**Kick-off: binocular teaching microscope with mechanical stage**

Schools and colleges need a light microscope for thin samples on glass slides. Students use it daily, often carelessly, and teachers carry it one-handed from a cupboard. We plan 4,000 a year. It is a mid-priced product: cost matters, but focus and stage must stay precise.

**Must fit**
- Slides 76 x 26 x 1 mm with 0.17 mm cover glass.
- Objective thread 20.32 mm x 0.706 mm, 45 mm from shoulder to specimen, 160 mm tube length.
- Eyepieces with 23.2 mm barrels.
- A 5 V, 1 A adapter with a 5.5 x 2.1 mm plug.
- A cupboard compartment 300 wide, 400 deep and 420 mm high.

**Must do**
- Magnify 40, 100, 400 and 1000 times, changing over without tools.
- Open up at least 20 mm more room over the specimen for loading.
- Focus finely in scale divisions of 2.5 µm or less, with either hand.
- Hold focus when released, with no more than 10 N at the coarse control's rim.
- Scan at least 65 x 40 mm.
- Suit eyes 54 to 68 mm apart without refocusing, and correct one eye by 4 dioptres either way.
- Let a teacher opposite look in without turning the stand.

**Must survive**
- Focused too far by mistake, it may press on the slide with 5 N at most.
- 20 N at the rim of any focus or stage control, against its end stop.
- Standing on a surface tilted 10 degrees in any direction.
- Rooms at 5 to 40 °C and wiping with 70% ethanol. Immersion in liquid is not required.

**Mass:** 5 kg at most.

Processes and suppliers are open. Report every target as met, missed or still to be tested.

**Design reasoning**

## What the targets mean in numbers

The hardest target is the 2.5 µm division. The specimen hangs on a slide some 97 mm behind it, so tilt in the guide matters as much as the gearing. I take 10 N as the lifted load. A student's 20 N on a 58.4 mm coarse knob gives 20 x 29.2 = 584 N mm.

## Where to put the movement

| Question | Chosen | Rejected, and why |
|---|---|---|
| What moves to focus? | The stage | Moving the arm would shift the eyepieces with every adjustment and put the user's leaning force on the focus drive |
| How is it guided? | Preloaded ball guideways | A plain dovetail needs play: 0.01 mm over 100 mm moves the specimen 0.01 x 97/100 = 10 µm, four permitted divisions |
| How is fine focus geared? | Three 11:55 meshes | Two give 25.1/24 = 1.05 mm a turn, or 10 µm on a 100-part scale |
| How is eye spacing set? | Swinging prism housings | Sliding eyepieces from 54 to 68 mm changes each light path by 7 mm and loses focus |
| How does it stand? | Wide rear tower | A base of column width supports only 34 mm to each side, hardly more than the 32 mm worked below |

For the last row I assume a centre of mass 180 mm up and 70 mm behind the optical axis. At 10 degrees it shifts 180 x tan 10 = 32 mm. The wide feet leave about 60 mm.

## One casting from lamp to head

Lamp, stage, objectives and head must share one axis, so a single die-cast frame carries them all. It is cored from below, above and behind. Seats for the focus block, nosepiece and head are milled. A window and recess at the rear take the carrying hand. The 400 mm cupboard depth lets the tower run back to 192 mm behind the axis.

The head has a 45-degree ring dovetail. It sits under two lugs and is clamped by one screw, so it can turn to face the teacher.

## Coarse and fine focus on one axis

A 16-tooth pinion of module 0.5 lifts the stage π x 8 = 25.1 mm a turn. It is hollow, and the fine shaft runs through it to a knob at each end.

The reduction sits in and behind the left coarse knob. Planets walk round a gear held by a friction brake and carry the coarse knob along at 126:1. One fine turn lifts 25.1/126 = 0.20 mm, so 100 divisions are 2 µm each.

The same brake holds the stage. Its washer presses with 90 N on two faces of about 9.3 mm mean radius. At friction 0.1 that gives 90 x 0.1 x 18.6 = 167 N mm, against 10 x 4 = 40 N mm from the load. I allow 250 N mm to start the coarse knob: 250/29.2 = 8.6 N at the rim. When the fine knob meets a stop the brake slips, and the last mesh carries 167/11 = 15 N as set, or an estimated 31 N with the brake fully tightened. That mesh is steel on steel.

Forcing the coarse knob puts 584/4 = 146 N on the rack. Over its 9 mm width, the pinion tooth sees 146/(9 x 0.5 x 0.295) = 110 MPa. The X knob loads its teeth harder: 20 x 13/4.5 = 58 N over 2.3 mm of shared width gives 58/(2.3 x 0.5 x 0.309) = 163 MPa. The drawn steel yields above 300 MPa.

## Keeping the slide whole

A stop screw ends the rise 0.35 mm past focus. The 100x tip then overlaps the cover glass by 0.22 mm, so its lens cell can retract 2 mm. So can that of the 40x, which then clears the glass by only 0.18 mm. The spring rate is 79,300 x 0.6⁴/(8 x 11.8³ x 4) = 0.195 N/mm. Compressed 10 mm, it gives 2 N.

The turret's axis leans 18 degrees, so the working objective is upright and the others point back, away from the loading hand.

## Scanning without play

Stage plate and cross slide each run on two 100 mm ball guideways. Three rails of each slide are bonded. The fourth is loose, and set screws press it on the balls to take up play. Two coaxial hanging knobs drive 75 mm across and 50 mm along. A sprung finger pushes the slide into a fixed jaw.

## Light and view

A 3 W LED stands in the focus of a collector lens of 25 mm focal length. An Abbe condenser with iris and swing-out filter ring rides under the stage on its own rack. In the head, prisms tilt the beam to 30 degrees and split it. Each housing swings 45 degrees about the entering beam. The left eyepiece moves 3 mm each way on a 1.5 mm thread.

## Materials and processes at 4,000 a year

| Pieces | Material | Process | What it asks of the shape |
|---|---|---|---|
| Frame, head body, prism housings, stage plate and base, condenser carrier, iris base | Aluminium A380 | Die cast, machined | Draft, cored walls, stock on seats |
| Focus block, carriage, cross slide | Aluminium 6063-T6 | Sawn stock, grooved | One section, open grooves |
| Condenser body, eyepiece barrels and eye rings, stage knobs | Aluminium 6061-T6 | Turned | Thread run-outs |
| Turret, dish, objective mounts, focus sleeve, hubs | Brass C360 | Turned | Seats reached from an end |
| Racks | Brass C360 | Sawn, toothed | Straight bar |
| Focus and stage pinions, brake gear | Steel 11SMnPb30 | Turned, hobbed | Room for the hob |
| Fine shaft | Stainless 420 | Sawn, hardened, ground | One diameter, shallow flats |
| Focus knobs, collars, lamp housing, prism covers, filter ring | ABS | Injection moulded | Even walls, draft |
| First planet gear | Acetal | Injection moulded | Bore sized afterwards |
| Slide holder, finger | Stainless 304 | Laser cut, bent | 1 mm sheet |
| Iris leaves | Spring steel | Stamped | 0.1 mm strip |

Lenses, prisms, guideways, LED, switch, potentiometer, socket, springy washers and standard screws are bought.

The bottom plate is cut from 1.2 mm aluminium sheet and weighs 64 g. In steel it would weigh 185 g.

## Order of assembly

1. Focus block, sleeve and pinion go into the frame, then the carriage, its loose rail, gears, knobs and stop.
2. Lamp housing, switch and socket follow, then the bottom plate with LED and board, and the feet.
3. Stage base, stage and slide holder go on, then the condenser from below.
4. Nosepiece, arm plug and cover, and objectives follow.
5. The head is aligned separately and clamped on. Eyepieces go in last.

## Check against the brief

| Target | Verdict |
|---|---|
| Slide, thread, barrel and plug sizes | Met as drawn: 76 x 26 x 1 mm slide, with 0.13 mm left over its cover glass at 100x; 20.32 x 0.706 mm thread; 23.25 mm eyepiece bores; 5.5 x 2.1 mm socket |
| 45 mm to specimen, 160 mm tube length | 45 mm met: 223 - (152 + 25 + 1) = 45; optical length to be tested |
| 40 to 1000 times | Four objectives with 10x eyepieces; image quality to be tested |
| Adapter, 1 A | LED circuit planned for 0.7 A; to be tested |
| Compartment | Met: at most 259 wide, 324 deep, 369 mm high over all travel, with the head facing forward |
| 20 mm for loading | Met: 26 mm |
| Division 2.5 µm, either hand | Met: 2.0 µm |
| Hold focus, 10 N at rim | 8.6 N worked as set; friction to be tested. **Missed** with the brake fully tightened: (31 x 11 + 40)/29.2 = 13 N, so the tension collar must stop sooner |
| Scan 65 x 40 mm | Met: 75 x 50 mm |
| Eyes 54 to 68 mm | Met: 48.3 to 74.9 mm |
| 4 dioptres | Met: 3/0.625 = 4.8 with a 25 mm eyepiece |
| View from opposite | Partly met, after easing the screw with a hex key and spreading the housings: the arm then keeps the eyepieces about 72 mm apart, too wide for most people to use both eyes |
| 5 N on slide | Met: 2 N of spring force plus the cell's small weight |
| 20 N on controls | Teeth met: 163 MPa at most against 300 MPa; set screws, press fits and stops to be tested |
| 10-degree tilt | To be tested |
| 5 to 40 °C, ethanol | To be tested; nothing is sealed against spills |
| 5 kg | **Missed**: I budgeted 4.6 kg, but the castings bring the estimate to 5.1 kg |
| Mid price | Not costed |
| One-handed carrying, daily careless use | To be tested: the window narrows to 53 mm for a 5.1 kg load, and wear and knocks aren't worked |

Two weak spots stay open. At the end of the Y travel, 8 mm beyond the slide, swinging objectives clear the slide holder's screws and pivot by only an estimated 0.1 mm. The rear Y stop must end the travel 8 mm sooner, which leaves 42 mm, and the clearance must be worked out again. The fully opened finger can leave the stage, so a 0.7 mm edge chamfer leads it back; that has to be tried.

Two larger things must also change before release, and none of these changes is in the model that follows. The frame's walls must be cored thinner, to shed 0.33 kg: the missed 5.13 - 5.00 = 0.13 kg, and 0.2 kg for a higher head and errors in the estimate. That is a fifth of the 1.6 kg casting, so it has to be worked out which walls can spare the metal and still hold stage and objectives steady. The microscope must then be weighed, and its stiffness at 1000 times tested.

Folded prism housings hang below the arm's top, so they must be spread before the head turns. The head must stand higher, within the 420 - 369 = 51 mm that the compartment leaves, and with new tube length lenses to suit, so that the housings clear the arm even when fully folded.

design.py (build123d, millimetres) builds the pieces and their assembly, and ends with product, the parts list, where each made piece names the folder of its shop programs. Its other words: bodies: what moves as one, the first standing still; joins: how the copies of a body hold; joints: a tree, each at 0 in the pose drawn; after: joints that move first; stops: copies that meet at the end of a range; loops: pins that close a linkage; couples: gears, screws, belts and cables; followers: pushed along until they touch; springs: their two ends; order: each copy with the way it comes from, and how far; show: about six seconds of the product at work; along: threaded on before the wire is fixed; pushed: stays until it is moved on; bends: pressed aside as the other moves; yearly: how many are made in a year; spec: the ratings, loads, sizes and flows of such a product; harnesses: wires and cables with their ends, holds and runs, cut to length. Part 1 of 4:

FILE: design.py
"""Binocular compound microscope, 40x to 1000x, with mechanical stage, Abbe condenser and LED lamp."""
from collections import namedtuple
from math import acos, asin, cos, degrees, pi, radians, sin, sqrt, tan

from build123d import *


# Stand
DRAFT = 0.6
HALF, FOOT_H, FOOT_W, PLATE_T = 40.5, 7, 18.5, 1.2
BASE_FRONT, DECK_Z, DECK_SLOPE, DECK_END = -45, 42, 6, 52
ARM_FRONT, ARM_UNDER, ARM_TOP = -35, 259, 284
THROAT_Y, THROAT_R, PLUG_Y, PLUG_D = 65.2, 28, 69, 18
ARM_POCKET, ARM_FLOOR, ARM_COVER_Z = 81, ARM_UNDER + 4.5, ARM_TOP - 1.5
CHEEK_Y, SEAT_Y, SEAT_Z, BACK_Y = 88, 126, 77, 131  # column: front edges, seat of the focus block, back
TOWER_FRONT, TOWER_BACK, TOWER_HALF, TOWER_TOP = 135, 192, 91, 169
INSIDE = HALF - 4.5
FEET = [(s * x, y) for x, y in ((25.5, -15), (78, 148)) for s in (-1, 1)]
LAMP_SCREWS = [(0, -34), (0, 42)]
LAMP_TOP, COLLECTOR_Z, LED_Z, LED_SCREWS = 83, 66, 45, [(-9.5, 0), (9.5, 0)]  # the LED lies in the collector's focus
SWITCH_Z, JACK_Z = 25, 22
ROCKER_Z, ROCKER_UNDER, ROCKER_TILT, SWITCH_FLOOR = 0.75, -2, 11, -9.5
STEM_D, STEM_L, PLUNGER_D, PLUNGER_L, PLUNGER_LIFT = 3.2, 6.3, 2, 3, 0.5
BLADE_Z, BLADE_TILT, BLADE_T, CRADLE_HALF, CRADLE_H, CONTACT_X = -7.6, 8, 0.3, 2.42, 3.2, 3.6
PLUNGER_Z = (BLADE_T + PLUNGER_D / 2 - (ROCKER_Z - BLADE_Z) * cos(radians(BLADE_TILT))) / cos(radians(ROCKER_TILT + BLADE_TILT))
BOARD, BOARD_Z, BOARD_T = (-20, 34, 17, 75), 12, 1.6
BOARD_SCREWS, DIMMER = [(-15, 22), (-15, 70), (29, 54)], (26.5, 30)
SOCKETS = {"J1": (-7, 70), "J2": (-15, 34), "J3": (-5, 24)}  # supply, switch and LED
VENTS = [(x, y) for x in range(-24, 25, 8) for y in (100, 163)]

# Focus
FOCUS_Y, FOCUS_Z, FOCUS = 113, 67, (-1, 25.35)  # a 1 mm slide is in focus at 25
MODULE, FOCUS_TEETH, Y_TEETH, X_TEETH, BACKLASH = 0.5, 16, 24, 18, 0.05
FINE_MODULE, FINE_SMALL, FINE_LARGE, FINE_SHIFT = 0.4, 11, 55, 0.35  # 126 : 1, 0.2 mm a turn
PLANET_R, PLANETS = FINE_MODULE * (FINE_SMALL + FINE_LARGE) / 2, (30, -30)
COLLAR_X, KNOB_X, HUB_T, KNOB_FLOOR = 44.5, 57, 5, 30
FINE_BORE, BUSH_D, BUSH_L, INSERT_D, INSERT_L = 2.5, 4.5, 4, 7, 13
BUSH_BORE = 2.55  # it closes to a running fit as the bush is pressed in
KNOB_SCREW_R, KNOB_SCREWS, HUB_LOCK, SLEEVE_LOCK = 13.5, (100, 180, 260), 140, 28
BLOCK_HALF, BLOCK_Y, BLOCK_Z = 33.5, 89.5, (54, 156)
BLOCK_SCREWS = [(s * 28.5, z) for z in (82, 108, 140) for s in (-1, 1)]
COVER_SCREWS = [(-28.5, 112), (28.5, 112)]
CARRIAGE_HALF, CARRIAGE_Y, CARRIAGE_Z, GUIDE_Y = 21, (84, 104.5), (30, 130), 97
RACK_SCREWS, DROP_PIN = (-33, 11), (12, FOCUS_Z + 9 - FOCUS[0])
RAIL_L, RAIL_W, RAIL_H, RAIL_GAP = 100, 2.5, 3, 1.5
BALLS, BALL_PITCH, CAGE_STOP = 10, 6, 1.5  # the cage stays between its stops over a stroke of 81
# In each slide three rails are bonded to their groove floors beforehand; the fourth lies loose, and set screws press it on the balls
GROOVE_W, GROOVE_H, RAIL_SLACK, PRELOAD_WALL = RAIL_W, RAIL_H + 0.05, 0.2, 4.2
PRELOAD_Z, PRELOAD_AT = (76, 102, 132), (-39, -13, 13, 39)
BRAKE_D, BRAKE_X, BRAKE_FLAT, TENSION = 17, COLLAR_X + 2.7, 7.5, (-0.3, 0.2)  # the brake's journal and the collar's travel

# Stage; heights from its top face
STAGE_Z, STAGE_HALF, STAGE_Y, STAGE_T = 152, 69, (-60, 72), 16
STAGE_CHAMFER = 0.7  # leads the opened finger back onto the stage
TRAVEL_X, TRAVEL_Y = (-19, 56), (-35, 15)
X_RAILS, Y_RAILS = (9, -9.5), (1, -9)  # middles of the rails in channel and tongue, which meet at half travel
BED_HALF, BED_Z, BED_RAIL, GUSSET, LEG_T = 43.5, (-16.5, -10.5), -13.3, 34, 5.5
LEG_SCREWS = [(s * 25.5, z) for z in (-25, -36) for s in (-1, 1)]
POCKET_Y = (-55, 49.5)
Y_STOPS = [(-30, POCKET_Y[0] + TRAVEL_Y[1] + 2.9), (-30, POCKET_Y[1] + TRAVEL_Y[0] - 2.9)]
CROSS_X, CROSS_Y, CROSS_HALF, CROSS_Z, CROSS_RAIL, CROSS_FLOOR = (-62, 93), 60, 5, (-5, 0.1), -2.5, -7.8
CONTROL, POST_TOP, RACK_T = (57, 51), -9, 2.5
POST_D, POST_PITCH, POST_FLANGE, POST_SEAT, POST_NUT = 12, 0.75, 16, -15, (-75.5, -66.6)
X_RACK_SCREWS, Y_RACK_SCREWS = (-2, 83), [(38, 18), (38, 64)]
THUMB_X, THUMB_HEAD = (-48.5, -9.5), (2.1, 6.3)  # the objectives swing over them in focus
FINGER_AT, FINGER_SWING, SHEET_T = (-85, 59), (-36, 6.5), 1  # holder and finger pass under the focused 100x
SLIDE, SLIDE_CORNER = (76, 26, 1), (19.5, 27)  # ISO 8037 slide
JOGGLE_X, JOGGLE, JOGGLE_ANGLE, TAB_X, TAB_ANGLE, TAB_L = -68, 1.05, 20, -16, 45, 7.5
COIL_R, COIL_WIRE, COIL_PITCH, COIL_TURNS, COIL_LEG = 5.6, 0.8, 0.85, 1.5, 13.5
LUG_X, LUG_Y, LUG_H = (COIL_R + COIL_WIRE / 2, 8.5), 11.1, 4.6  # the bent-up lugs that the spring's legs bear on

# Condenser; heights from the stage's top face
CARRIER_Z, CONDENSER_D, CONDENSER_DROP, CLAMP_Z = -34, 35, 10, -26
OIL_GAP = 0.15  # from the top lens to the slide, at the upper stop
RODS, LIFT_Y, LIFT_Z, LIFT_SCREWS = [(-11.5, 40), (19, 30)], 49, -30, (1, 9)
IRIS_TOP, IRIS_FLOOR, IRIS_BOTTOM, IRIS_SCREWS = -37.5, -40.4, -44, (-30, 90, 210)
LEAVES, LEAF_T, APERTURE, PIVOT_R, DRIVE_R, DRIVE_AT, IRIS_TURN, LEAF_TURN = 10, 0.1, 24, 21.5, 20.5, 24, 17, 29.5
FILTER_PIVOT, FILTER_Z, FILTER_SWING, LEVER_W, IRIS_D = (11.5, -16.5), IRIS_BOTTOM - 3.5, 170, 3.6, 47

# Nosepiece; heights along its axis, from where the objectives' axes meet
SHOULDER_Z, LEAN, PORT_L = 223, 18, 66
NOSE_FACE, RACE_Z, DISH_Z, TURRET_Z, RACE_R = -47.5, -51, -54.6, -67.2, 28.3
DISH_SCREWS, STUD_SPIGOT = [(-20, -6.5), (20, -6.5), (0, 8.5)], 1.5
DETENT_AT, DETENT_Z, DETENT_R, NOTCH_RAMP, NOTCH_ROOT = 45, -52.3, 27.35, 30, 0.75
RMS_D, RMS_PITCH = 20.32, 0.706  # RMS objective thread
RETRACT = 2
MOUNT_SEAT, SPRING_SEAT = -8.95, -10
# Lens seats and clear bores of the 100x/1.25, 40x/0.65 and 10x/0.25
CELLS = [[(8.05, -37.75), (7.55, -41.65), (6.2, -42.8), (5.05, -43.35), (4.4, -44), (2.9, -44.3), (3.45, -44.7)],
         [(8.05, -37.3), (6.05, -41.8), (3.6, -42.86), (4.05, -44.3)], [(9.05, -30.1), (8.2, -33), (7.2, -42.6)]]  # a shoulder backs each front lens

# Head
HEAD_Z, HEAD_SEAT, HEAD_CLAMP, DOVETAIL_D, DOVETAIL_H = 285, 281, 277.5, 44, 7  # flanks of 45 degrees
FLANGE_D, HEAD_SHIFT = 59, 3.4  # the head goes in so far aside, then under its lugs
HINGE_Y, HINGE_Z, INCLINE, HEAD_BACK = -24, 310, 30, 86
FLOOR_T, FLOOR_SCREWS = 2, [(s * 32.5, y) for y in (10, 50) for s in (-1, 1)]
RING_SCREW_R, RING_SCREWS = 26, (90, 210, 330)
EYE_R, DROOP, FOLD, HOUSING_L, TUBE_L, PIVOT_D = 37.6, 5, 45, 50, 16, 30
PRISM_W, PRISM_Z, TILT_PRISM, PIVOT_SEAT = 17, 6.5, 18, 28.05
TILT_Z = HINGE_Z + HINGE_Y * tan(radians(INCLINE)) - TILT_PRISM * 2.5 / sqrt(3)
COVER_X, COVER_T, STOP_Z, STOP_RIGHT, STOP_LEFT = 28.5, 1.5, 3.3, -55, -95
EYEPIECE_D, TUBE_D, DIOPTRE, DIOPTRE_PITCH = 23.2, 27, 3, 1.5  # standard 23.2 mm eyepiece
SLEEVE_D, SLEEVE_PITCH, SLEEVE_THREAD, DIOPTRE_HUB, DRAG_Z = 31, 1, (4.2, 8.8), 12, -0.5  # the dioptre's

CUT, KEEP = Mode.SUBTRACT, Mode.INTERSECT
UP, DOWN, EAST, WEST, BACK, FRONT = (0, 0, 1), (0, 0, -1), (1, 0, 0), (-1, 0, 0), (0, 1, 0), (0, -1, 0)
FLIP = Rot(X=180)
STAGE = Pos(Z=STAGE_Z)
LEFT, RIGHT = (Pos(0, FOCUS_Y, FOCUS_Z) * Rot(Y=a) for a in (-90, 90))
POST, FINGER = STAGE * Pos(*CONTROL), STAGE * Pos(*FINGER_AT, CROSS_Z[1])
LIFT = STAGE * Pos(0, LIFT_Y, LIFT_Z) * Rot(Y=-90)
NOSE = Pos(Z=SHOULDER_Z + PORT_L) * Rot(X=LEAN)
PORTS = [Rot(Z=90 * k) * Rot(X=-LEAN) * Pos(Z=-PORT_L) for k in range(4)]
X100, X4, X10, X40 = (NOSE * port for port in PORTS)
DETENT = NOSE * Pos(Z=DETENT_Z) * Rot(Z=DETENT_AT) * Rot(Y=90)
HINGE = Pos(0, HINGE_Y, HINGE_Z) * Rot(X=90 - INCLINE)
WING_R, WING_L = HINGE * Rot(Z=-DROOP), HINGE * Rot(Z=DROOP)
OVER = Pos(Z=HOUSING_L) * Rot(Y=180)  # the left housing is the right one's casting, turned over
EYE_RIGHT, EYE_LEFT = WING_R * Pos(EYE_R, 0, HOUSING_L), WING_L * Pos(-EYE_R, 0, HOUSING_L)
SWITCH = Location(Plane((-HALF, 0, SWITCH_Z), x_dir=BACK, z_dir=WEST))
ROCKER = SWITCH * Pos(Z=ROCKER_Z) * Rot(Y=-ROCKER_TILT)
BLADE_OFF, BLADE_ON = (Pos(Z=BLADE_Z) * Rot(Y=s * BLADE_TILT) for s in (1, -1))
POT = Pos(*DIMMER, BOARD_Z + BOARD_T)


# ---------------------------------------------------------------- features
def polar(r, angle, *z):
    return (r * cos(radians(angle)), r * sin(radians(angle)), *z)


def slope(angle):
    return tan(radians(angle))


def deck(y):
    return DECK_Z + (y - BASE_FRONT) * slope(DECK_SLOPE)


def facing(at, way):
    return Location(Plane(at, z_dir=way))


def disc(d, z0, z1, at=(0, 0), draft=0, mode=Mode.ADD, on=Location()):
    """A round boss or hole, d across at z0 and narrowing by the draft toward z1."""
    plane, h = Plane(on * facing((*at, z0), UP if z1 > z0 else DOWN)), abs(z1 - z0)
    add(Solid.make_cone(d / 2, d / 2 - h * slope(draft), h, plane) if draft else Solid.make_cylinder(d / 2, h, plane), mode=mode)


def pad(sketch, z0, z1, draft=0, mode=Mode.ADD, on=Plane.XY):
    """A sketch extruded from z0 to z1, narrowing by the draft."""
    face = (on.offset(z0) * sketch).face()
    way = on.z_dir * (z1 - z0)
    extrude(face if face.normal_at().dot(way) > 0 else -face, way.length, taper=draft, mode=mode)


def outline(*corners):
    """A polygon; a third number rounds its corner."""
    with BuildSketch() as sketch:
        Polygon(*[c[:2] for c in corners], align=None)
        for x, y, r in (c for c in corners if len(c) == 3 and c[2]):
            fillet(sketch.vertices().sort_by_distance((x, y, 0))[0], r)
    return sketch.sketch


def both_sides(*corners):
    return [*corners, *[(-c[0], *c[1:]) for c in corners[::-1]]]


def slab(x0, x1, y0, y1, z0, z1, r=0, draft=0, mode=Mode.ADD, on=Plane.XY):
    pad(outline((x0, y0, r), (x1, y0, r), (x1, y1, r), (x0, y1, r)), z0, z1, draft, mode, on)


def bowed(half, front, rear, bow, r, rear_r=1.5):
    """A plan with straight sides and a bowed front."""
    with BuildSketch() as sketch:
        with BuildLine():
            Polyline((half, front + bow), (half, rear), (-half, rear), (-half, front + bow))
            ThreePointArc((-half, front + bow), (0, front), (half, front + bow))
        make_face()
        fillet(sketch.vertices().group_by(Axis.Y)[0], r)
        fillet(sketch.vertices().group_by(Axis.Y)[-1], rear_r)
    return sketch.sketch


def turn(*profile, mode=Mode.ADD):
    """Revolves a section of (diameter, z) corners about z."""
    revolve((Plane.XZ * outline(*[(d / 2, *rest) for d, *rest in profile])).face(), Axis.Z, mode=mode)


def knurl(d, z0, z1, count, depth=0.25):
    with BuildSketch(Plane.XY.offset(z0)) as grooves:
        with PolarLocations(d / 2, count, 180 / count):
            Rectangle(depth * sqrt(2), depth * sqrt(2), rotation=45)
    extrude(grooves.sketch, z1 - z0, mode=CUT)


def flutes(d0, z0, d1, z1, angles, cutter, depth):
    """Round grooves along a moulded cone."""
    run = Vector((d1 - d0) / 2, 0, z1 - z0)
    groove = Solid.make_cone(cutter / 2, cutter / 2 + run.length * slope(DRAFT), run.length, Plane(((d0 + cutter) / 2 - depth, 0, z0), z_dir=run))
    add([Rot(Z=a) * groove for a in angles], mode=CUT)


def teeth(module, count, z0, z1, shift=0, turned=0):
    """Involute teeth of 20 degrees, the first on +x."""
    pitch = module * count / 2
    base, tip, root = pitch * cos(radians(20)), pitch + module * (1 + shift), pitch - module * (1.25 - shift)
    involute = lambda r: tan(acos(min(1, base / r))) - acos(min(1, base / r))
    half = lambda r: degrees((module * (pi / 2 + 2 * shift * slope(20)) - BACKLASH) / (2 * pitch) + involute(pitch) - involute(r))
    flanks = [Edge.make_three_point_arc(*[polar(r, side * half(r)) for r in (root, (root + tip) / 2, tip)]) for side in (-1, 1)]
    lands = [Edge.make_line(polar(tip, -half(tip)), polar(tip, half(tip))), Edge.make_line(polar(root, half(root)), polar(root, 360 / count - half(root)))]
    pad(Face(Wire([edge.rotate(Axis.Z, turned + 360 * k / count) for k in range(count) for edge in flanks + lands])), z0, z1)


def rack_teeth(first, last, thick):
    """Gaps first to last along x, one of them at x = 0; the pitch line is y = 0."""
    half = lambda y: (pi * MODULE / 2 + BACKLASH) / 2 + y * slope(20)
    with BuildSketch() as gaps:
        with Locations([(k * pi * MODULE, 0) for k in range(first, last + 1)]):
            Polygon(*both_sides(*[(half(y), y) for y in (-1.25 * MODULE, 1.2 * MODULE)]), align=None)
    extrude(gaps.sketch, thick, both=True, mode=CUT)


PITCH = {2: 0.4, 2.5: 0.45, 3: 0.5, 4: 0.7, 5: 0.8}
Bore = namedtuple("Bore", "kind d depth way at pitch sink")


def holes(kind, d, depth, way, *places, pitch=0, sink=0):
    """Holes to drill, ream or tap; sink is the diameter of a countersink."""
    return [Bore(kind, d, depth, tuple(way), tuple(at), pitch or (PITCH[d] if kind == "tap" else 0), sink) for at in places]


def preload_holes(way, *backs):
    """Threads for the screws that bear on these places of a loose rail's back."""
    return holes("tap", 2.5, PRELOAD_WALL + 0.8, way, *[Vector(at) - Vector(way) * PRELOAD_WALL for at in backs])


def drill(bores):
    tools = []
    for b in bores:
        r, core, deep = b.d / 2, (b.d - b.pitch) / 2, b.depth + 3 * b.pitch
        mouth = [(b.sink / 2 + 0.5, -0.5), (r, b.sink / 2 - r)] if b.sink else [(r, -0.5)]
        section = dict.fromkeys([(0, -0.5), *mouth, (r, b.depth), (core, b.depth), (core, deep), (0, deep + 0.6 * core)])
        tools.append(facing(b.at, b.way) * Solid.revolve(Face(Wire.make_polygon([(x, 0, z) for x, z in section])), 360, Axis.Z))
    if tools:
        add(tools, mode=CUT)


# ---------------------------------------------------------------- stand
def frame_under_core():
    """The slide that hollows base, column and tower from below."""
    with BuildPart() as core:
        pad(bowed(INSIDE, BASE_FRONT + 4, SEAT_Y, 17, 8), FOOT_H, ARM_TOP, DRAFT)
        pad(outline((-50, 0), (134, 0), (134, 233), (95, ARM_TOP - 5, 15), (ARM_POCKET + 4, ARM_TOP - 5, 2), (ARM_POCKET + 2, 150), (DECK_END + 1.5, 150),
                    (DECK_END, deck(DECK_END) - 3), (-50, deck(-50) - 3)), -50, 50, mode=KEEP, on=Plane.YZ)
        slab(-INSIDE, INSIDE, BACK_Y - 0.5, 176, FOOT_H, TOWER_TOP - 3.5, 1.5, DRAFT)
        loft([Pos(Z=FOOT_H) * outline(*both_sides((TOWER_HALF - 2.4, TOWER_FRONT + 3.4, 2), (TOWER_HALF - 2.4, TOWER_BACK - 3.2, 2))),
              Pos(Z=TOWER_TOP - 3.5) * outline(*both_sides((50.4, 168, 2), (50.4, TOWER_BACK - 5, 2)))], ruled=True)
        slab(-INSIDE, INSIDE, SEAT_Y - 3, BACK_Y + 3, FOOT_H, FOOT_H + PLATE_T, 0, DRAFT)  # rebate for the bottom plate
        slab(-BLOCK_HALF - 1, BLOCK_HALF + 1, SEAT_Y - 9, SEAT_Y + 1.2, FOOT_H, SEAT_Z, 1.5, DRAFT)  # relief under the focus block's seat
        slab(-10, 10, SEAT_Y - 3, BACK_Y + 3, FOOT_H, 30, 0, 2)  # way for the supply leads
        slab(1.6 - HALF, -30, -12, 12, FOOT_H, SWITCH_Z + 8, 1, DRAFT)  # thin panel for the switch
        disc(48, 35, 55, draft=2)  # lamp opening
        for at in FEET[:2]:
            disc(8.6, 62, FOOT_H + PLATE_T, at, DRAFT, CUT)
        for x, y in FEET[2:]:
            slab(x - 4, x + 4, y - 4, y + 4, 62, FOOT_H + PLATE_T, 1.5, DRAFT, CUT)
        for x, y in LAMP_SCREWS:
            disc(9, deck(y), deck(y) - 4, (x, y), 3, CUT)
    return core.part


def arm_pocket(play=0):
    return bowed(HALF - 3.5 - play, ARM_FRONT + 3.5 + play, ARM_POCKET - play, 5, 6, 4)


ARM_SCREWS = [polar(38, -140), polar(38, -40), (-33.5, PLUG_Y), (33.5, PLUG_Y)]


def frame_top_core():
    """The slide that hollows arm and nose; a round wall carries the head and shuts the light path in."""
    with BuildPart() as core:
        loft([Face(Wire.make_circle(27, Plane(NOSE * Pos(Z=NOSE_FACE + 4)))), Face(Wire.make_circle(30.2, Plane((0, 10, ARM_UNDER + 5))))], ruled=True)
        pad(outline(*both_sides((27, -30), (27, 5), (26, 11), (35, 11), (35, 50))), ARM_TOP, 230, DRAFT, KEEP)
        pad(arm_pocket(), ARM_TOP + 1, ARM_FLOOR, 2)
        disc(PLUG_D, ARM_FLOOR, ARM_UNDER - 6, (0, PLUG_Y), 1)
        turn((52.4, 230), (FLANGE_D + 1.2, 230), (FLANGE_D, ARM_COVER_Z), (53.6, ARM_COVER_Z), mode=CUT)
        for angle, start, end, half in ((140, 18, 28.5, 3.5), (-140, 18, 55, 3.5), (0, 27.2, 55, 3.5), (-40, 27.2, 55, 3), (-90, 27.2, 55, 10)):  # two lugs and three ribs
            slab(start, end, -half, half, 236, ARM_COVER_Z, 1, DRAFT, CUT, Plane(Rot(Z=angle)))
        for x, y in ARM_SCREWS[2:]:
            slab(*sorted((x * 0.9, x * 1.3)), y - 3.5, y + 3.5, ARM_UNDER, ARM_COVER_Z, 2, 1, CUT)
    return core.part


def frame_window_core():
    with BuildPart() as core:
        slab(-27.5, 27.5, TOWER_TOP + 1, 229, -215, -118, 7, DRAFT, on=Plane.XZ)
        slab(-36.5, 36.5, TOWER_TOP + 1, 256, -215, 2 - BACK_Y, 3, DRAFT, on=Plane.XZ)  # hand recess
    return core.part


def frame_blank():
    """What the two die halves form."""
    with BuildPart() as tower:
        side = outline((TOWER_FRONT, 0), (TOWER_BACK, 0), (TOWER_BACK, TOWER_TOP), (165, TOWER_TOP), (TOWER_FRONT, 11.5, 5))
        for s in (-1, 1):
            pad(side, 0, s * 95, DRAFT, on=Plane.YZ)
        pad(outline(*both_sides((TOWER_HALF, 0), (TOWER_HALF, 11.5, 5), (52.5, TOWER_TOP + 2))), -200, -130, mode=KEEP, on=Plane.XZ)
        fillet([e for e in tower.edges() if abs(e.center().X) > 50 and e.center().Z > 1 and (abs(e.tangent_at().Y) < 0.9 or e.center().Z > 100)], 3)
    with BuildPart() as nose:
        disc(66.6, NOSE_FACE + 22, NOSE_FACE - 2, draft=6)
        disc(66.6, NOSE_FACE + 22, NOSE_FACE + 32, draft=-6)
        pad(outline((0, NOSE_FACE - 0.7), (40, NOSE_FACE - 0.2), (40, -60), (-40, -60), (-40, NOSE_FACE - 0.2)), -40, 40, mode=CUT, on=Plane.XZ)
    with BuildPart() as plan:
        pad(bowed(HALF, BASE_FRONT, 200, 20, 12), 0, 150)
        pad(bowed(HALF, ARM_FRONT, 200, 6, 9), 150, 300)
    with BuildPart() as frame:
        side = outline((-50, 0), (175, 0), (175, TOWER_TOP), (146, TOWER_TOP), (138, 235, 50), (97, ARM_TOP, 40), (-50, ARM_TOP), (-50, ARM_UNDER),
                       (80, ARM_UNDER, THROAT_R), (108, 218, 60), (113, BLOCK_Z[1] + 3, 8), (CHEEK_Y, BLOCK_Z[1] + 3, 4), (CHEEK_Y, deck(CHEEK_Y), 35), (-50, deck(-50)))
        for s in (-1, 1):
            pad(side, 0, s * 45, DRAFT, on=Plane.YZ)
        add(plan.part, mode=KEEP)
        rim = [e for f in frame.faces() if abs(f.normal_at().Z) < 1e-6 and (abs(f.center().X) > 40 or f.center().Y < 0) for e in f.edges()]
        rim = [e for e in rim if rim.count(e) == 1 and e.center().Z > 1 and e.center().Y < 170]
        throat = [e for e in rim if e.center().Y < 114 and e.center().Z < ARM_UNDER + 2]
        fillet(throat + [e for e in rim if e not in throat and e.center().Z > TOWER_TOP + 1], 2.4)
        add(tower.part)
        add((NOSE * nose.part).split(Plane.XY.offset(ARM_UNDER + 3), Keep.BOTTOM))
        split(bisect_by=Plane.XY.offset(FOOT_H))
        for end in (LEFT, RIGHT):  # rings behind the collars
            disc(52, HALF - 2.5, COLLAR_X - 0.3, draft=2, on=end)
            disc(46, COLLAR_X, HALF, draft=3, mode=CUT, on=end)
        slab(-6.9, 6.9, SWITCH_Z - 4.3, SWITCH_Z + 4.3, -HALF, 3 - HALF, 0, 1, CUT, Plane.YZ)  # rocker switch cut-out, 13.7 x 8.5
        slab(DIMMER[1] - 16.5, DIMMER[1] + 16.5, 21, 33.6, HALF, HALF - 6, 1, 2, CUT, Plane.YZ)  # dimmer wheel slot
    return frame.part


SOCKET_Z, SOCKET_D, SOCKET_NECK = HEAD_SEAT - DOVETAIL_H - 1.3, DOVETAIL_D + 2.6, 39.8
SEAT_HOLES = holes("tap", 4, 8.5, BACK, *[(x, SEAT_Y, z) for x, z in BLOCK_SCREWS])
FRAME_HOLES = (holes("tap", 3, 8, UP, *[(x, y, FOOT_H + PLATE_T) for x, y in FEET])
               + holes("drill", 3.4, 5, UP, *[(x, y, deck(y) - 4) for x, y in LAMP_SCREWS])
               + holes("drill", 17, 7, WEST, (HALF, FOCUS_Y, FOCUS_Z)) + holes("drill", 17, 7, EAST, (-HALF, FOCUS_Y, FOCUS_Z))
               + holes("drill", 16, 15, DOWN, (0, 0, 248))
               + holes("drill", 3.4, 6, -Plane(NOSE).z_dir, *[(NOSE * Pos(x, y, NOSE_FACE + 4)).position for x, y in DISH_SCREWS])
               + holes("tap", 4, 16.5, WEST, (HALF, 0, HEAD_CLAMP))
               + holes("drill", 3, 7, WEST, *[(HALF, GUIDE_Y, z) for z in PRELOAD_Z])  # the key's way to the preload screws
               + holes("tap", 2, 5, DOWN, *[(x, y, ARM_COVER_Z) for x, y in ARM_SCREWS])
               + holes("tap", 8, 6, FRONT, (0, TOWER_BACK, JACK_Z), pitch=1))


def make_frame():
    with BuildPart() as frame:
        add(frame_blank())
        for core in (frame_under_core(), frame_top_core(), frame_window_core()):
            add(core, mode=CUT)
        slab(0.5 - BLOCK_HALF, BLOCK_HALF - 0.5, SEAT_Z - 8.5, BLOCK_Z[1] + 9, -SEAT_Y, 3 - SEAT_Y, 8, mode=CUT, on=Plane.XZ)
        disc(64, HEAD_SEAT, ARM_TOP, (1.5, 1), mode=CUT)
        disc(SOCKET_NECK, SOCKET_Z, HEAD_SEAT, mode=CUT)
        disc(SOCKET_D, SOCKET_Z, HEAD_SEAT, draft=45, mode=CUT)
        disc(64, NOSE_FACE, NOSE_FACE - 2, mode=CUT, on=NOSE)
        drill(SEAT_HOLES + FRAME_HOLES)
    return frame.part


ARM_COVER_HOLES = holes("drill", 2.4, 2.5, DOWN, *[(x, y, ARM_TOP - ARM_COVER_Z) for x, y in ARM_SCREWS], sink=4.5)


def make_arm_cover(drilled=True):
    with BuildPart() as cover:
        with BuildSketch():
            add(arm_pocket(0.25))
            SlotCenterPoint((HEAD_SHIFT / 2, 0), (HEAD_SHIFT, 0), FLANGE_D + 0.4, mode=CUT)
        extrude(amount=ARM_TOP - ARM_COVER_Z)
        drill(ARM_COVER_HOLES if drilled else [])
    return cover.part


def make_arm_plug():
    """Its face follows the arm's underside."""
    def cup(wall, top):
        with BuildPart() as body:
            disc(PLUG_D - 0.1 - 2 * wall, top, ARM_UNDER - 6, (0, PLUG_Y), 1)
            disc(2 * (THROAT_R + wall), -HALF, HALF, (THROAT_Y, ARM_UNDER - THROAT_R), mode=CUT, on=Plane.YZ.location)
        return body.part

    with BuildPart() as plug:
        add(cup(0, ARM_FLOOR))
        disc(PLUG_D + 3, ARM_FLOOR, ARM_FLOOR + 1.5, (0, PLUG_Y), 1)
        add(cup(1.5, ARM_FLOOR + 1.5), mode=CUT)
    return plug.part


def make_bottom_plate():
    with BuildPart() as plate:
        with BuildSketch():
            add(bowed(INSIDE - 0.5, BASE_FRONT + 4.5, 150, 17, 8))
            add(outline(*both_sides((TOWER_HALF - 3.2, TOWER_FRONT + 4.2, 2), (TOWER_HALF - 3.2, TOWER_BACK - 3.8, 2))))
            with Locations((0, 0), *FEET):
                Circle(1.7, mode=CUT)
            with Locations(BOARD_SCREWS):
                Circle(2.1, mode=CUT)
            with Locations(VENTS):
                SlotOverall(30, 3, rotation=90, mode=CUT)
        extrude(amount=PLATE_T)
    return plate.part


def make_foot():
    with BuildPart() as foot:
        slab(-FOOT_W / 2, FOOT_W / 2, -FOOT_W / 2, FOOT_W / 2, FOOT_H, 0, 2.5, 7)
        turn((0, 0), (11, 0), (10, 4), (4.3, 4), (4.2, FOOT_H), (0, FOOT_H), mode=CUT)
    return foot.part


FOOT_BUSH = (4.2, 3.2, 4.3, FOOT_H)  # outside, bore and ends; the screw bears on it and squeezes the rubber a tenth


def lamp_housing_core():
    with BuildPart() as core:
        pad(bowed(33, BASE_FRONT + 6, 77.8, 18, 12), DECK_Z - 2, 64.8, 1)
        turn((0, 60), (58, 60), (57.2, 73.4), (50.8, LAMP_TOP - 4.7), (35.2, LAMP_TOP - 4.7), (34.8, COLLECTOR_Z), (32.16, COLLECTOR_Z),
             (32.08, COLLECTOR_Z + 3.2), (30.3, COLLECTOR_Z + 3.2), (29.9, LAMP_TOP - 7), (0, LAMP_TOP - 7))
    return core.part


def make_lamp_housing():
    with BuildPart() as housing:
        pad(bowed(35.2, BASE_FRONT + 3.8, 80, 19, 14, 3), DECK_Z - 2, 67, 1)
        fillet(housing.edges().group_by(Axis.Z)[-1], 1.5)
        turn((0, 66), (62, 66), (61.6, 74, 3), (52, LAMP_TOP, 1), (0, LAMP_TOP))
        add(lamp_housing_core(), mode=CUT)
        for x, y in LAMP_SCREWS:
            disc(6.2, 65.5, DECK_Z - 2, (x, y), DRAFT)
            disc(2.4, deck(y) - 1, deck(y) + 11, (x, y), 0.5, CUT)
        split(bisect_by=Plane((0, 0, deck(0)), z_dir=(0, -slope(DECK_SLOPE), 1)))
        top = LAMP_TOP  # seats for a 45 mm filter and for the diffuser
        turn((0, top), (45.8, top), (45.5, top - 2.5), (32.16, top - 2.5), (32.1, top - 4.3), (30, top - 4.3), (29.9, top - 7), (0, top - 7), mode=CUT)
        disc(32, -35, 35, (0, top + 13.8), mode=CUT, on=Rot(X=90))  # finger scallops
    return housing.part


POST_HOLES = holes("tap", 3, 8, UP, (0, 0, 0)) + holes("tap", 3, 6, DOWN, *[(x, y, LED_Z - FOOT_H - PLATE_T) for x, y in LED_SCREWS])


def make_heat_post():
    with BuildPart() as post:
        disc(25, 0, LED_Z - FOOT_H - PLATE_T)
        drill(POST_HOLES)
    return post.part


def make_driver_board():
    with BuildPart() as board:
        slab(*BOARD, 0, BOARD_T)
        for at in BOARD_SCREWS:
            disc(3.2, 0, BOARD_T, at, mode=CUT)
        for s in (-1, 1):  # the potentiometer's lugs
            disc(2.2, 0, BOARD_T, (DIMMER[0] + s * 4.8, DIMMER[1]), mode=CUT)
    return board.part


def make_dimmer_wheel():
    with BuildPart() as wheel:
        turn((36, 9.4), (35.6, 19.4), (9.6, 19.4), (9.4, 25), (0, 25), (0, 18), (32.4, 18), (32.8, 9.4))
        flutes(36, 9.4, 35.6, 19.5, range(0, 360, 10), 1.6, 0.35)
        with BuildSketch(Plane.XY.offset(18)):  # 6 mm D shaft
            Circle(3.02)
            with Locations((0, 4.52)):
                Rectangle(6, 6, mode=CUT)
        extrude(amount=7, taper=0.5, mode=CUT)
    return wheel.part


# ---------------------------------------------------------------- focus
BLOCK_SECTION = [(-CARRIAGE_HALF - RAIL_GAP, BLOCK_Y), (-CARRIAGE_HALF - RAIL_GAP, SEAT_Y - 5, 0.5), (CARRIAGE_HALF + RAIL_GAP, SEAT_Y - 5, 0.5),
                 (CARRIAGE_HALF + RAIL_GAP, BLOCK_Y), *both_sides((BLOCK_HALF, BLOCK_Y), (BLOCK_HALF, SEAT_Y - 3), (BLOCK_HALF - 1.5, SEAT_Y))]
BLOCK_HOLES = (holes("drill", 4.5, SEAT_Y - BLOCK_Y + 1, BACK, *[(x, BLOCK_Y, z) for x, z in BLOCK_SCREWS])
               + holes("tap", 3, 8, DOWN, *[(x, y, BLOCK_Z[1]) for x, y in COVER_SCREWS]) + holes("tap", 4, 8, UP, (SLEEVE_LOCK, FOCUS_Y, BLOCK_Z[0])))
BLOCK_GROOVE = CARRIAGE_HALF + RAIL_GAP + GROOVE_W
BLOCK_KEYWAYS = holes("drill", 3, 4, WEST, *[(BLOCK_HALF, GUIDE_Y, z) for z in PRELOAD_Z])
BLOCK_PRELOAD = preload_holes(WEST, *[(BLOCK_GROOVE, GUIDE_Y, z) for z in PRELOAD_Z])


def make_focus_block():
    with BuildPart() as block:
        pad(outline(*BLOCK_SECTION), *BLOCK_Z)
        slab(-BLOCK_GROOVE, BLOCK_GROOVE + RAIL_SLACK, GUIDE_Y - GROOVE_H / 2, GUIDE_Y + GROOVE_H / 2, *BLOCK_Z, mode=CUT)
        disc(14, -40, 40, mode=CUT, on=LEFT)
        for at in BLOCK_SCREWS:
            disc(8, -BLOCK_Y, -BLOCK_Y - 4.2, at, mode=CUT, on=Rot(X=90))
        drill(BLOCK_HOLES + BLOCK_KEYWAYS)
        drill(BLOCK_PRELOAD)
    return block.part


CARRIAGE_SECTION = both_sides((2, CARRIAGE_Y[0] + 1.5), (2, CARRIAGE_Y[0]), (29, CARRIAGE_Y[0]), (29, BLOCK_Y - 0.5), (CARRIAGE_HALF, BLOCK_Y - 0.5), (CARRIAGE_HALF, CARRIAGE_Y[1]))
CARRIAGE_WAIST = (26, 110)
CARRIAGE_HOLES = (holes("tap", 3, 6.5, BACK, *[(x, CARRIAGE_Y[0], STAGE_Z + z) for x, z in LEG_SCREWS])
                  + holes("tap", 3, 7, FRONT, *[(0, CARRIAGE_Y[1], FOCUS_Z + z) for z in RACK_SCREWS])
                  + holes("ream", 3.98, 12, FRONT, (DROP_PIN[0], CARRIAGE_Y[1], DROP_PIN[1])))


def make_carriage():
    with BuildPart() as carriage:
        pad(outline(*CARRIAGE_SECTION), *CARRIAGE_Z)
        for s in (-1, 1):
            slab(s * (CARRIAGE_HALF - GROOVE_W), s * 30, GUIDE_Y - GROOVE_H / 2, GUIDE_Y + GROOVE_H / 2, *CARRIAGE_Z, mode=CUT)
            slab(s * CARRIAGE_WAIST[0], s * 45, 0, CARRIAGE_WAIST[1], -80, -92, 5, mode=CUT, on=Plane.XZ)
        drill(CARRIAGE_HOLES)
    return carriage.part


Rack = namedtuple("Rack", "start end back thick gaps holes")
FOCUS_RACK = Rack(-37, 16, 4.5, 9, (-18, 3), holes("drill", 3.4, 6, FRONT, *[(x, MODULE, 0) for x in RACK_SCREWS], sink=6.8))
X_RACK = Rack(-30, 63, 8.5, RACK_T, (-14, 38), holes("drill", 2.4, 3, DOWN, *[(CONTROL[0] - x, -4.5, RACK_T / 2) for x in X_RACK_SCREWS]))
Y_RACK = Rack(-21, 41, 16.5, RACK_T, (-12, 25), holes("drill", 2.4, 3, DOWN, *[(CONTROL[1] - y, -13, RACK_T / 2) for x, y in Y_RACK_SCREWS]))
LIFT_RACK = Rack(-4, 13.4, 8.5, RACK_T, (-2, 8), holes("drill", 2.4, 3, DOWN, *[(x, -5, RACK_T / 2) for x in LIFT_SCREWS]))


def make_rack(size):
    with BuildPart() as rack:
        slab(size.start, size.end, -size.back, MODULE, -size.thick / 2, size.thick / 2)
        rack_teeth(*size.gaps, size.thick)
        drill(size.holes)
    return rack.part


STOP_PLATE_HOLES = holes("tap", 4, 4.5, DOWN, (0, GUIDE_Y, 3)) + holes("drill", 3.4, 4, DOWN, *[(x, y, 3) for x, y in COVER_SCREWS], sink=6.8)


def make_stop_plate(drilled=True):
    with BuildPart() as plate:
        slab(-BLOCK_HALF - 0.3, BLOCK_HALF + 0.3, BLOCK_Y, SEAT_Y - 2.2, 0, 3, 1.5)
        drill(STOP_PLATE_HOLES if drilled else [])
    return plate.part


def make_stop_nut():
    with BuildPart() as nut:
        turn((4, 0), (8.5, 0), (8.5, 3), (4, 3))
        knurl(8.5, 0, 3, 24)
    return nut.part


WINDOW = (5.5, -3)  # the rack's way into the sleeve: half width, floor
SLEEVE_HOLES = holes("drill", 2.55, 2.5, EAST, (-7, 0, -SLEEVE_LOCK))  # a dog point keys the sleeve, with its shoulder against the block


def make_focus_sleeve(milled=True):
    end = KNOB_X - 0.1
    with BuildPart() as sleeve:
        turn((10, -end), (13.4, -end), (13.97, 0.5 - end), (13.97, BLOCK_HALF), (16, BLOCK_HALF), (16, BRAKE_X - 1.5), (14.6, BRAKE_X - 1.5), (14.6, BRAKE_X),
             (BRAKE_D - 0.04, BRAKE_X), (BRAKE_D - 0.04, end - 1.5), (19.6, end - 1.5), (19.6, end), (10, end))
        if milled:
            slab(-10, 10, -10, WINDOW[1], -WINDOW[0], WINDOW[0], mode=CUT)
            slab(-10, 10, -10, -BRAKE_FLAT, BRAKE_X, BRAKE_X + 1.6, mode=CUT)
            drill(SLEEVE_HOLES)
    return sleeve.part


BUSH_SEATS = [b for s in (-1, 1) for b in holes("ream", BUSH_D, BUSH_L + 0.5, (0, 0, -s), (0, 0, s * (KNOB_X + HUB_T)))]


def make_focus_pinion(drilled=True):
    end = KNOB_X + HUB_T
    half = [(6.6, 17), (9.95, 17), (9.95, KNOB_X), (7.97, KNOB_X), (7.97, end), (3, end)]
    with BuildPart() as pinion:
        turn(*half, *[(d, -z) for d, z in half[::-1]])
        teeth(MODULE, FOCUS_TEETH, -5, 5)
        disc(3, -5, 5, mode=CUT)
        drill(BUSH_SEATS if drilled else [])
    return pinion.part


def make_shaft_bush():
    with BuildPart() as bush:
        turn((BUSH_BORE, 0), (BUSH_D + 0.03, 0), (BUSH_D + 0.03, -BUSH_L), (BUSH_BORE, -BUSH_L))
    return bush.part


def make_collar(bore, key_hole=False):
    with BuildPart() as collar:
        turn((bore, -3), (20.4, -3), (20.6, 0), (58.4, 0), (58, 12, 0.6), (53.8, 12), (53.4, 2), (20, 2), (20, 2.5), (bore, 2.5))
        flutes(58.4, 2, 58, 12.2, [a + s for a in range(-28, 29, 14) for s in (90, 270)], 6, 0.7)
        if key_hole:  # over the lowest preload screw
            disc(4, 0, 2, (FOCUS_Z - PRELOAD_Z[0], GUIDE_Y - FOCUS_Y), mode=CUT)
    return collar.part


def make_keyed_washer():
    """Stands on the sleeve's flat, so that the slipping brake gear can't turn the tension collar."""
    with BuildPart() as washer:
        disc(29, 0, 1)
        disc(BRAKE_D + 0.3, 0, 1, mode=CUT)
        slab(-6, 6, -10, -BRAKE_FLAT - 0.15, 0, 1)
    return washer.part


BRAKE_TEETH, PLANET_TEETH, WHEEL_T, PLANET_JOURNAL, WHEEL_BORE = (0.5, 7), (-7.4, -0.1), 3.5, 3.5, 3


def make_brake_gear():
    with BuildPart() as gear:
        disc(20.5, 0, BRAKE_TEETH[0])
        teeth(FINE_MODULE, FINE_LARGE, *BRAKE_TEETH, -FINE_SHIFT)
        disc(BRAKE_D, 0, BRAKE_TEETH[1], mode=CUT)
    return gear.part


def make_planet_pinion():
    """Passes the whole brake torque; its greased journal runs in the hub, next to the teeth."""
    seat = HUB_T + 0.1
    with BuildPart() as pinion:
        teeth(FINE_MODULE, FINE_SMALL, *PLANET_TEETH, FINE_SHIFT)
        disc(PLANET_JOURNAL - 0.03, PLANET_TEETH[1], seat)
        disc(WHEEL_BORE + 0.025, seat, seat + WHEEL_T)
    return pinion.part


def make_planet_wheel():
    with BuildPart() as wheel:
        teeth(FINE_MODULE, FINE_LARGE, 0, WHEEL_T, -FINE_SHIFT)
        disc(WHEEL_BORE, 0, WHEEL_T, mode=CUT)
    return wheel.part


PLANET_HOLES = holes("ream", 2.05, 15, DOWN, (0, 0, WHEEL_T))


def make_planet_gear(drilled=True):
    with BuildPart() as gear:
        teeth(FINE_MODULE, FINE_LARGE, 0, WHEEL_T, -FINE_SHIFT, 180 / FINE_LARGE - 60)
        disc(5.8, 0, -6.6, draft=1)
        teeth(FINE_MODULE, FINE_SMALL, -6.6, -10.8, FINE_SHIFT)
        disc(2, -11, 4, draft=DRAFT, mode=CUT)
        drill(PLANET_HOLES if drilled else [])
    return gear.part


def make_fine_pinion():
    with BuildPart() as pinion:
        teeth(FINE_MODULE, FINE_SMALL, 0, 4, FINE_SHIFT)
        disc(FINE_SHAFT[0] - 0.02, 0, 4, mode=CUT)
    return pinion.part


FINE_SHAFT, X_AXLE = (FINE_BORE - 0.03, -100, 100), (4, -88, -5.2)  # diameter and ends
FINE_FLAT, FINE_PINION_Z = 0.9, 15.8
FINE_FLATS = [(-101, -92), (92, 101)]


def make_x_axle():
    with BuildPart() as rod:
        disc(*X_AXLE)
    return rod.part


def make_fine_shaft():
    with BuildPart() as shaft:
        disc(*FINE_SHAFT)
        for ends in FINE_FLATS:
            slab(-2, 2, FINE_FLAT, 2, *ends, mode=CUT)
    return shaft.part


def make_spacer(size):
    with BuildPart() as spacer:
        disc(size[0], *size[2:])
        disc(*size[1:], mode=CUT)
    return spacer.part


HUB_HOLES = (holes("tap", 2.5, HUB_T + 1, DOWN, *[polar(KNOB_SCREW_R, a, HUB_T) for a in KNOB_SCREWS])
             + holes("ream", 1.98, HUB_T + 1, DOWN, polar(PLANET_R, PLANETS[0], HUB_T)) + holes("ream", PLANET_JOURNAL, HUB_T + 1, DOWN, polar(PLANET_R, PLANETS[1], HUB_T))
             + holes("tap", 3, 14.2, polar(-1, HUB_LOCK, 0), polar(17, HUB_LOCK, HUB_T / 2)))


def make_hub():
    with BuildPart() as hub:
        turn((8, 0), (34, 0), (34, HUB_T), (8, HUB_T))
        drill(HUB_HOLES)
    return hub.part

def make_coarse_knob():
    floor = KNOB_FLOOR
    with BuildPart() as knob:
        turn((58.4, 0), (57.4, 27, 1), (39, floor + 2.5, 1), (33, floor + 2.5), (32.8, floor), (BUSH_D + 0.1, floor), (BUSH_D + 0.1, floor - BUSH_L),
             (7.6, floor - BUSH_L), (7.7, floor - 2.2), (37, floor - 2.2), (38.5, floor - 0.2), (52.6, 25.6), (53.6, 0))
        flutes(58.2, 6, 57.3, 28.5, range(0, 360, 18), 5, 0.8)
        for at in (polar(KNOB_SCREW_R, a) for a in KNOB_SCREWS):
            disc(6, floor - 1, HUB_T, at, DRAFT)
            disc(3.2, floor, HUB_T, at, 0.5, CUT)
        disc(5, floor - 1, 19.7, polar(PLANET_R, PLANETS[0]), 1)  # keeps the planet gear on its pin
        disc(2.2, 19.7, 26.5, polar(PLANET_R, PLANETS[0]), mode=CUT)
    return knob.part


FINE_KNOB_HOLES = holes("drill", INSERT_D - 0.1, INSERT_L - 2.6, UP, (0, 0, 2.6)) + holes("drill", 2.4, 13.5, FRONT, (0, 16.2, 8))
INSERT_HOLES = holes("tap", 2, INSERT_D + 1, FRONT, (0, INSERT_D / 2, 8))


def make_knob_insert():
    with BuildPart() as insert:
        turn((FINE_BORE, 0), (INSERT_D, 0), (INSERT_D, INSERT_L), (FINE_BORE, INSERT_L))
        knurl(INSERT_D, 1, INSERT_L, 20)
        drill(INSERT_HOLES)
    return insert.part


def make_fine_knob(drilled=True):
    with BuildPart() as knob:
        turn((32.4, 2.6), (32.2, 6), (28.6, 22.2, 1), (0, 22.2), (0, 20), (24.4, 20), (27.6, 6), (27.8, 2.6))
        flutes(32.1, 6.5, 28.5, 22.6, range(0, 360, 18), 2.2, 0.6)
        flutes(32.4, 2.6, 32.05, 8.5, [3.6 * k for k in range(100)], 0.35, 0.15)  # 100 divisions of 2 microns
        disc(11, 21, 2.6, draft=DRAFT)
        disc(INSERT_D - 0.6, 2.6, 20, draft=1, mode=CUT)
        drill(FINE_KNOB_HOLES if drilled else [])
    return knob.part


# ---------------------------------------------------------------- stage
STOP_SLOTS = [(x + TRAVEL_X[0], x + TRAVEL_X[1]) for x in X_RACK_SCREWS]  # the rack's screw heads run in these
SIDE_STEP = 0.55  # a slide is laid in so far aside, to pass the balls of its bonded rail
Y_GROOVE, X_GROOVE = BED_HALF + RAIL_GAP + GROOVE_W, CROSS_HALF + RAIL_GAP + GROOVE_W
PLATE_KEYWAYS = holes("drill", 3, 5, EAST, *[(-STAGE_HALF, Y_RAILS[0] + y, BED_RAIL) for y in PRELOAD_AT])
PLATE_PRELOAD = (preload_holes(EAST, *[(-Y_GROOVE, Y_RAILS[0] + y, BED_RAIL) for y in PRELOAD_AT])
                 + preload_holes(FRONT, *[(X_RAILS[0] + x, CROSS_Y + X_GROOVE, CROSS_RAIL) for x in PRELOAD_AT]))


def stage_core():
    """What is cored out from below."""
    wide = BED_HALF + RAIL_GAP - 0.3
    with BuildPart() as core:
        slab(-wide, wide, -90, 100, -STAGE_T, BED_Z[1] + 0.5, 0, 2)
        slab(-43.5, 43.5, *POCKET_Y, BED_Z[1], -4, 1.5, 2)
        slab(-65, -51.3, -55.5, 50, -STAGE_T, -4, 3, 3)
        pad(outline((49.5, -54, 3), (65, -54, 3), (65, -40, 2), (71, -40, 2), (71, 41.6, 3), (54.4, 41.6), (49.5, 45.2, 1)), -STAGE_T, -4, 3)
        disc(10.8, -STAGE_T, CROSS_Z[0] - 0.3, CONTROL, 2)
        for s, front in ((-1, 44), (1, 61.5)):
            slab(s * 51.6, s * 64.7, front, 68, -STAGE_T, -12, 3, 3)
    return core.part


def stage_casting():
    with BuildPart() as plate:
        slab(-STAGE_HALF, STAGE_HALF, *STAGE_Y, -STAGE_T, 0.4, 8, 1)
        chamfer(plate.edges().group_by(Axis.Z)[-1], 0.4 + STAGE_CHAMFER)
        slab(60, STAGE_HALF + 6, -44, 46, -STAGE_T, -0.8, 1.5, 1)
        add(stage_core(), mode=CUT)
        slab(-80, 80, CROSS_Y - 6.2, CROSS_Y + 6.2, 0.4, CROSS_FLOOR + 0.4, 0, 2, CUT)
        slab(-14, 14, -27, 46, 0.4, -4, 9, 2, CUT)  # light window
    return plate.part


def make_stage_plate():
    with BuildPart() as plate:
        add(stage_casting())
        split(bisect_by=Plane.XY, keep=Keep.BOTTOM)
        wide, across = BED_HALF + RAIL_GAP, CROSS_HALF + RAIL_GAP
        slab(-wide, wide, -70, 80, -STAGE_T, BED_Z[1] + 0.5, mode=CUT)
        slab(-Y_GROOVE - RAIL_SLACK, Y_GROOVE, -70, 80, BED_RAIL - GROOVE_H / 2, BED_RAIL + GROOVE_H / 2, mode=CUT)
        slab(-80, 80, CROSS_Y - across, CROSS_Y + across, CROSS_FLOOR, 0, mode=CUT)
        slab(-80, 80, CROSS_Y - X_GROOVE, CROSS_Y + X_GROOVE + RAIL_SLACK, CROSS_RAIL - GROOVE_H / 2, CROSS_RAIL + GROOVE_H / 2, mode=CUT)
        for start, end in STOP_SLOTS:
            slab(start - 2, end + 2, CROSS_Y - 2.1, CROSS_Y + 2 + SIDE_STEP, CROSS_FLOOR, CROSS_FLOOR - 2.5, 2, mode=CUT)
        for d, top in ((POST_FLANGE, POST_SEAT), (POST_D, POST_TOP + 1.5), (POST_D - POST_PITCH, CROSS_Z[0])):
            disc(d, -STAGE_T, top, CONTROL, mode=CUT)
        drill(PLATE_KEYWAYS + PLATE_PRELOAD)
    return plate.part


def stage_base_casting():
    back = CARRIAGE_Y[0]
    with BuildPart() as base:
        slab(-BED_HALF, BED_HALF, STAGE_Y[0] + 0.5, back + 0.6, BED_Z[1], BED_Z[0], 1, 1)
        pad(outline(*both_sides((GUSSET - 4.4, back - LEG_T - 0.15, 1), (GUSSET - 4.4, 40, 1), (GUSSET + 0.15, 40, 1), (GUSSET + 0.15, back + 0.5, 1))), BED_Z[0] + 1, -41, DRAFT)
        disc(CONDENSER_D + 3, BED_Z[0], BED_Z[1], draft=3, mode=CUT)
    return base.part


BASE_HOLES = (holes("drill", 3.4, LEG_T + 1, FRONT, *[(x, CARRIAGE_Y[0], z) for x, z in LEG_SCREWS])
              + holes("drill", 4.1, 6, WEST, (GUSSET, LIFT_Y, LIFT_Z)) + holes("drill", 4.1, 6, EAST, (-GUSSET, LIFT_Y, LIFT_Z)))
BED_HOLES = [b for d, places in ((4, RODS), (3, Y_STOPS), (2, Y_RACK_SCREWS)) for b in holes("tap", d, 7.5, UP, *[(x, y, BED_Z[0]) for x, y in places])]


def make_stage_base():
    with BuildPart() as base:
        add(stage_base_casting())
        split(bisect_by=Plane.XZ.offset(-CARRIAGE_Y[0]))
        for s in (-1, 1):
            slab(s * (BED_HALF - GROOVE_W), s * 50, -70, 90, BED_RAIL - GROOVE_H / 2, BED_RAIL + GROOVE_H / 2, mode=CUT)
        drill(BASE_HOLES + BED_HOLES)
    return base.part


CROSS_HOLES = [b for d, places in ((3, THUMB_X), (2, X_RACK_SCREWS)) for b in holes("tap", d, 6.5, DOWN, *[(x, 0, CROSS_Z[1]) for x in places])]


def make_cross_slide():
    with BuildPart() as slide:
        slab(*CROSS_X, -CROSS_HALF, CROSS_HALF, *CROSS_Z)
        for s in (-1, 1):
            slab(*CROSS_X, s * (CROSS_HALF - GROOVE_W), s * 6, CROSS_RAIL - GROOVE_H / 2, CROSS_RAIL + GROOVE_H / 2, mode=CUT)
        drill(CROSS_HOLES)
    return slide.part


FLANGE_HOLES = holes("drill", 1.6, 1.4, UP, *[(0, y, -STAGE_T - 0.2) for y in (-6.4, 6.4)])  # for a pin spanner


def make_control_post():
    """Screwed into the stage plate and centred by its flange; relieved under the Y knob's set screw."""
    flange, under, end = POST_FLANGE - 0.04, -STAGE_T - 0.2, POST_NUT[0]
    with BuildPart() as post:
        turn((4.1, POST_TOP), (POST_D, POST_TOP), (POST_D, POST_SEAT + 1.2), (10.9, POST_SEAT + 1.2), (10.9, POST_SEAT), (flange, POST_SEAT), (flange, under),
             (8, under), (8, -47), (7.6, -47), (7.6, -55), (8, -55), (8, end), (4.1, end))
        drill(FLANGE_HOLES)
    return post.part


POST_NUT_HOLES = (holes("tap", 2, 6.8, polar(-1, -145, 0), polar(9.7, -145, -73.7))
                  + holes("drill", 2, 3, UP, *[(0, y, POST_NUT[0]) for y in (-7, 7)]))  # for a pin spanner


def make_post_nut():
    """Sets the Y knob's drag; its set screw is reached between the knobs."""
    with BuildPart() as nut:
        disc(19.4, *POST_NUT)
        disc(8, *POST_NUT, mode=CUT)
        drill(POST_NUT_HOLES)
    return nut.part


def make_y_pinion():
    with BuildPart() as pinion:
        teeth(MODULE, Y_TEETH, -20, -STAGE_T - 0.2)
        disc(9.66, -62, -20)
        disc(8.06, -62, 0, mode=CUT)
    return pinion.part


def make_small_pinion():
    with BuildPart() as pinion:
        teeth(MODULE, X_TEETH, -1.9, 1.9)
        disc(3.97, -2, 2, mode=CUT)
    return pinion.part


Y_KNOB_HOLES = holes("tap", 3, 5, BACK, (0, -8.5, -50.8))
X_KNOB_HOLES = holes("tap", 3, 12, FRONT, (0, 13, -82))
LIFT_KNOB_HOLES = holes("tap", 3, 5, FRONT, (0, 6, 6))


def make_y_knob():
    with BuildPart() as knob:
        turn((9.7, -48), (16.2, -48), (17, -48.4), (17, -53.5), (27.5, -53.5), (28.5, -54), (28.5, -72.5), (27.5, -73),
             (20, -73), (20, -66), (8.4, -66), (8.4, -62), (9.7, -62))
        knurl(28.5, -73, -53.5, 72)
        drill(Y_KNOB_HOLES)
    return knob.part


def make_x_knob():
    with BuildPart() as knob:
        turn((4.05, -76), (25, -76), (26, -76.5), (26, -93.5), (25, -94), (4.05, -94))
        knurl(26, -94, -76, 66)
        drill(X_KNOB_HOLES)
    return knob.part


def bent_strip(*path, ends=(-80, 80), on=Plane.XZ):
    """Folded sheet; path is the middle of its thickness."""
    with BuildSketch() as section:
        with BuildLine():
            FilletPolyline(*path, radius=1.5 * SHEET_T)
        trace(line_width=SHEET_T)
    pad(section.sketch, *ends, on=on)
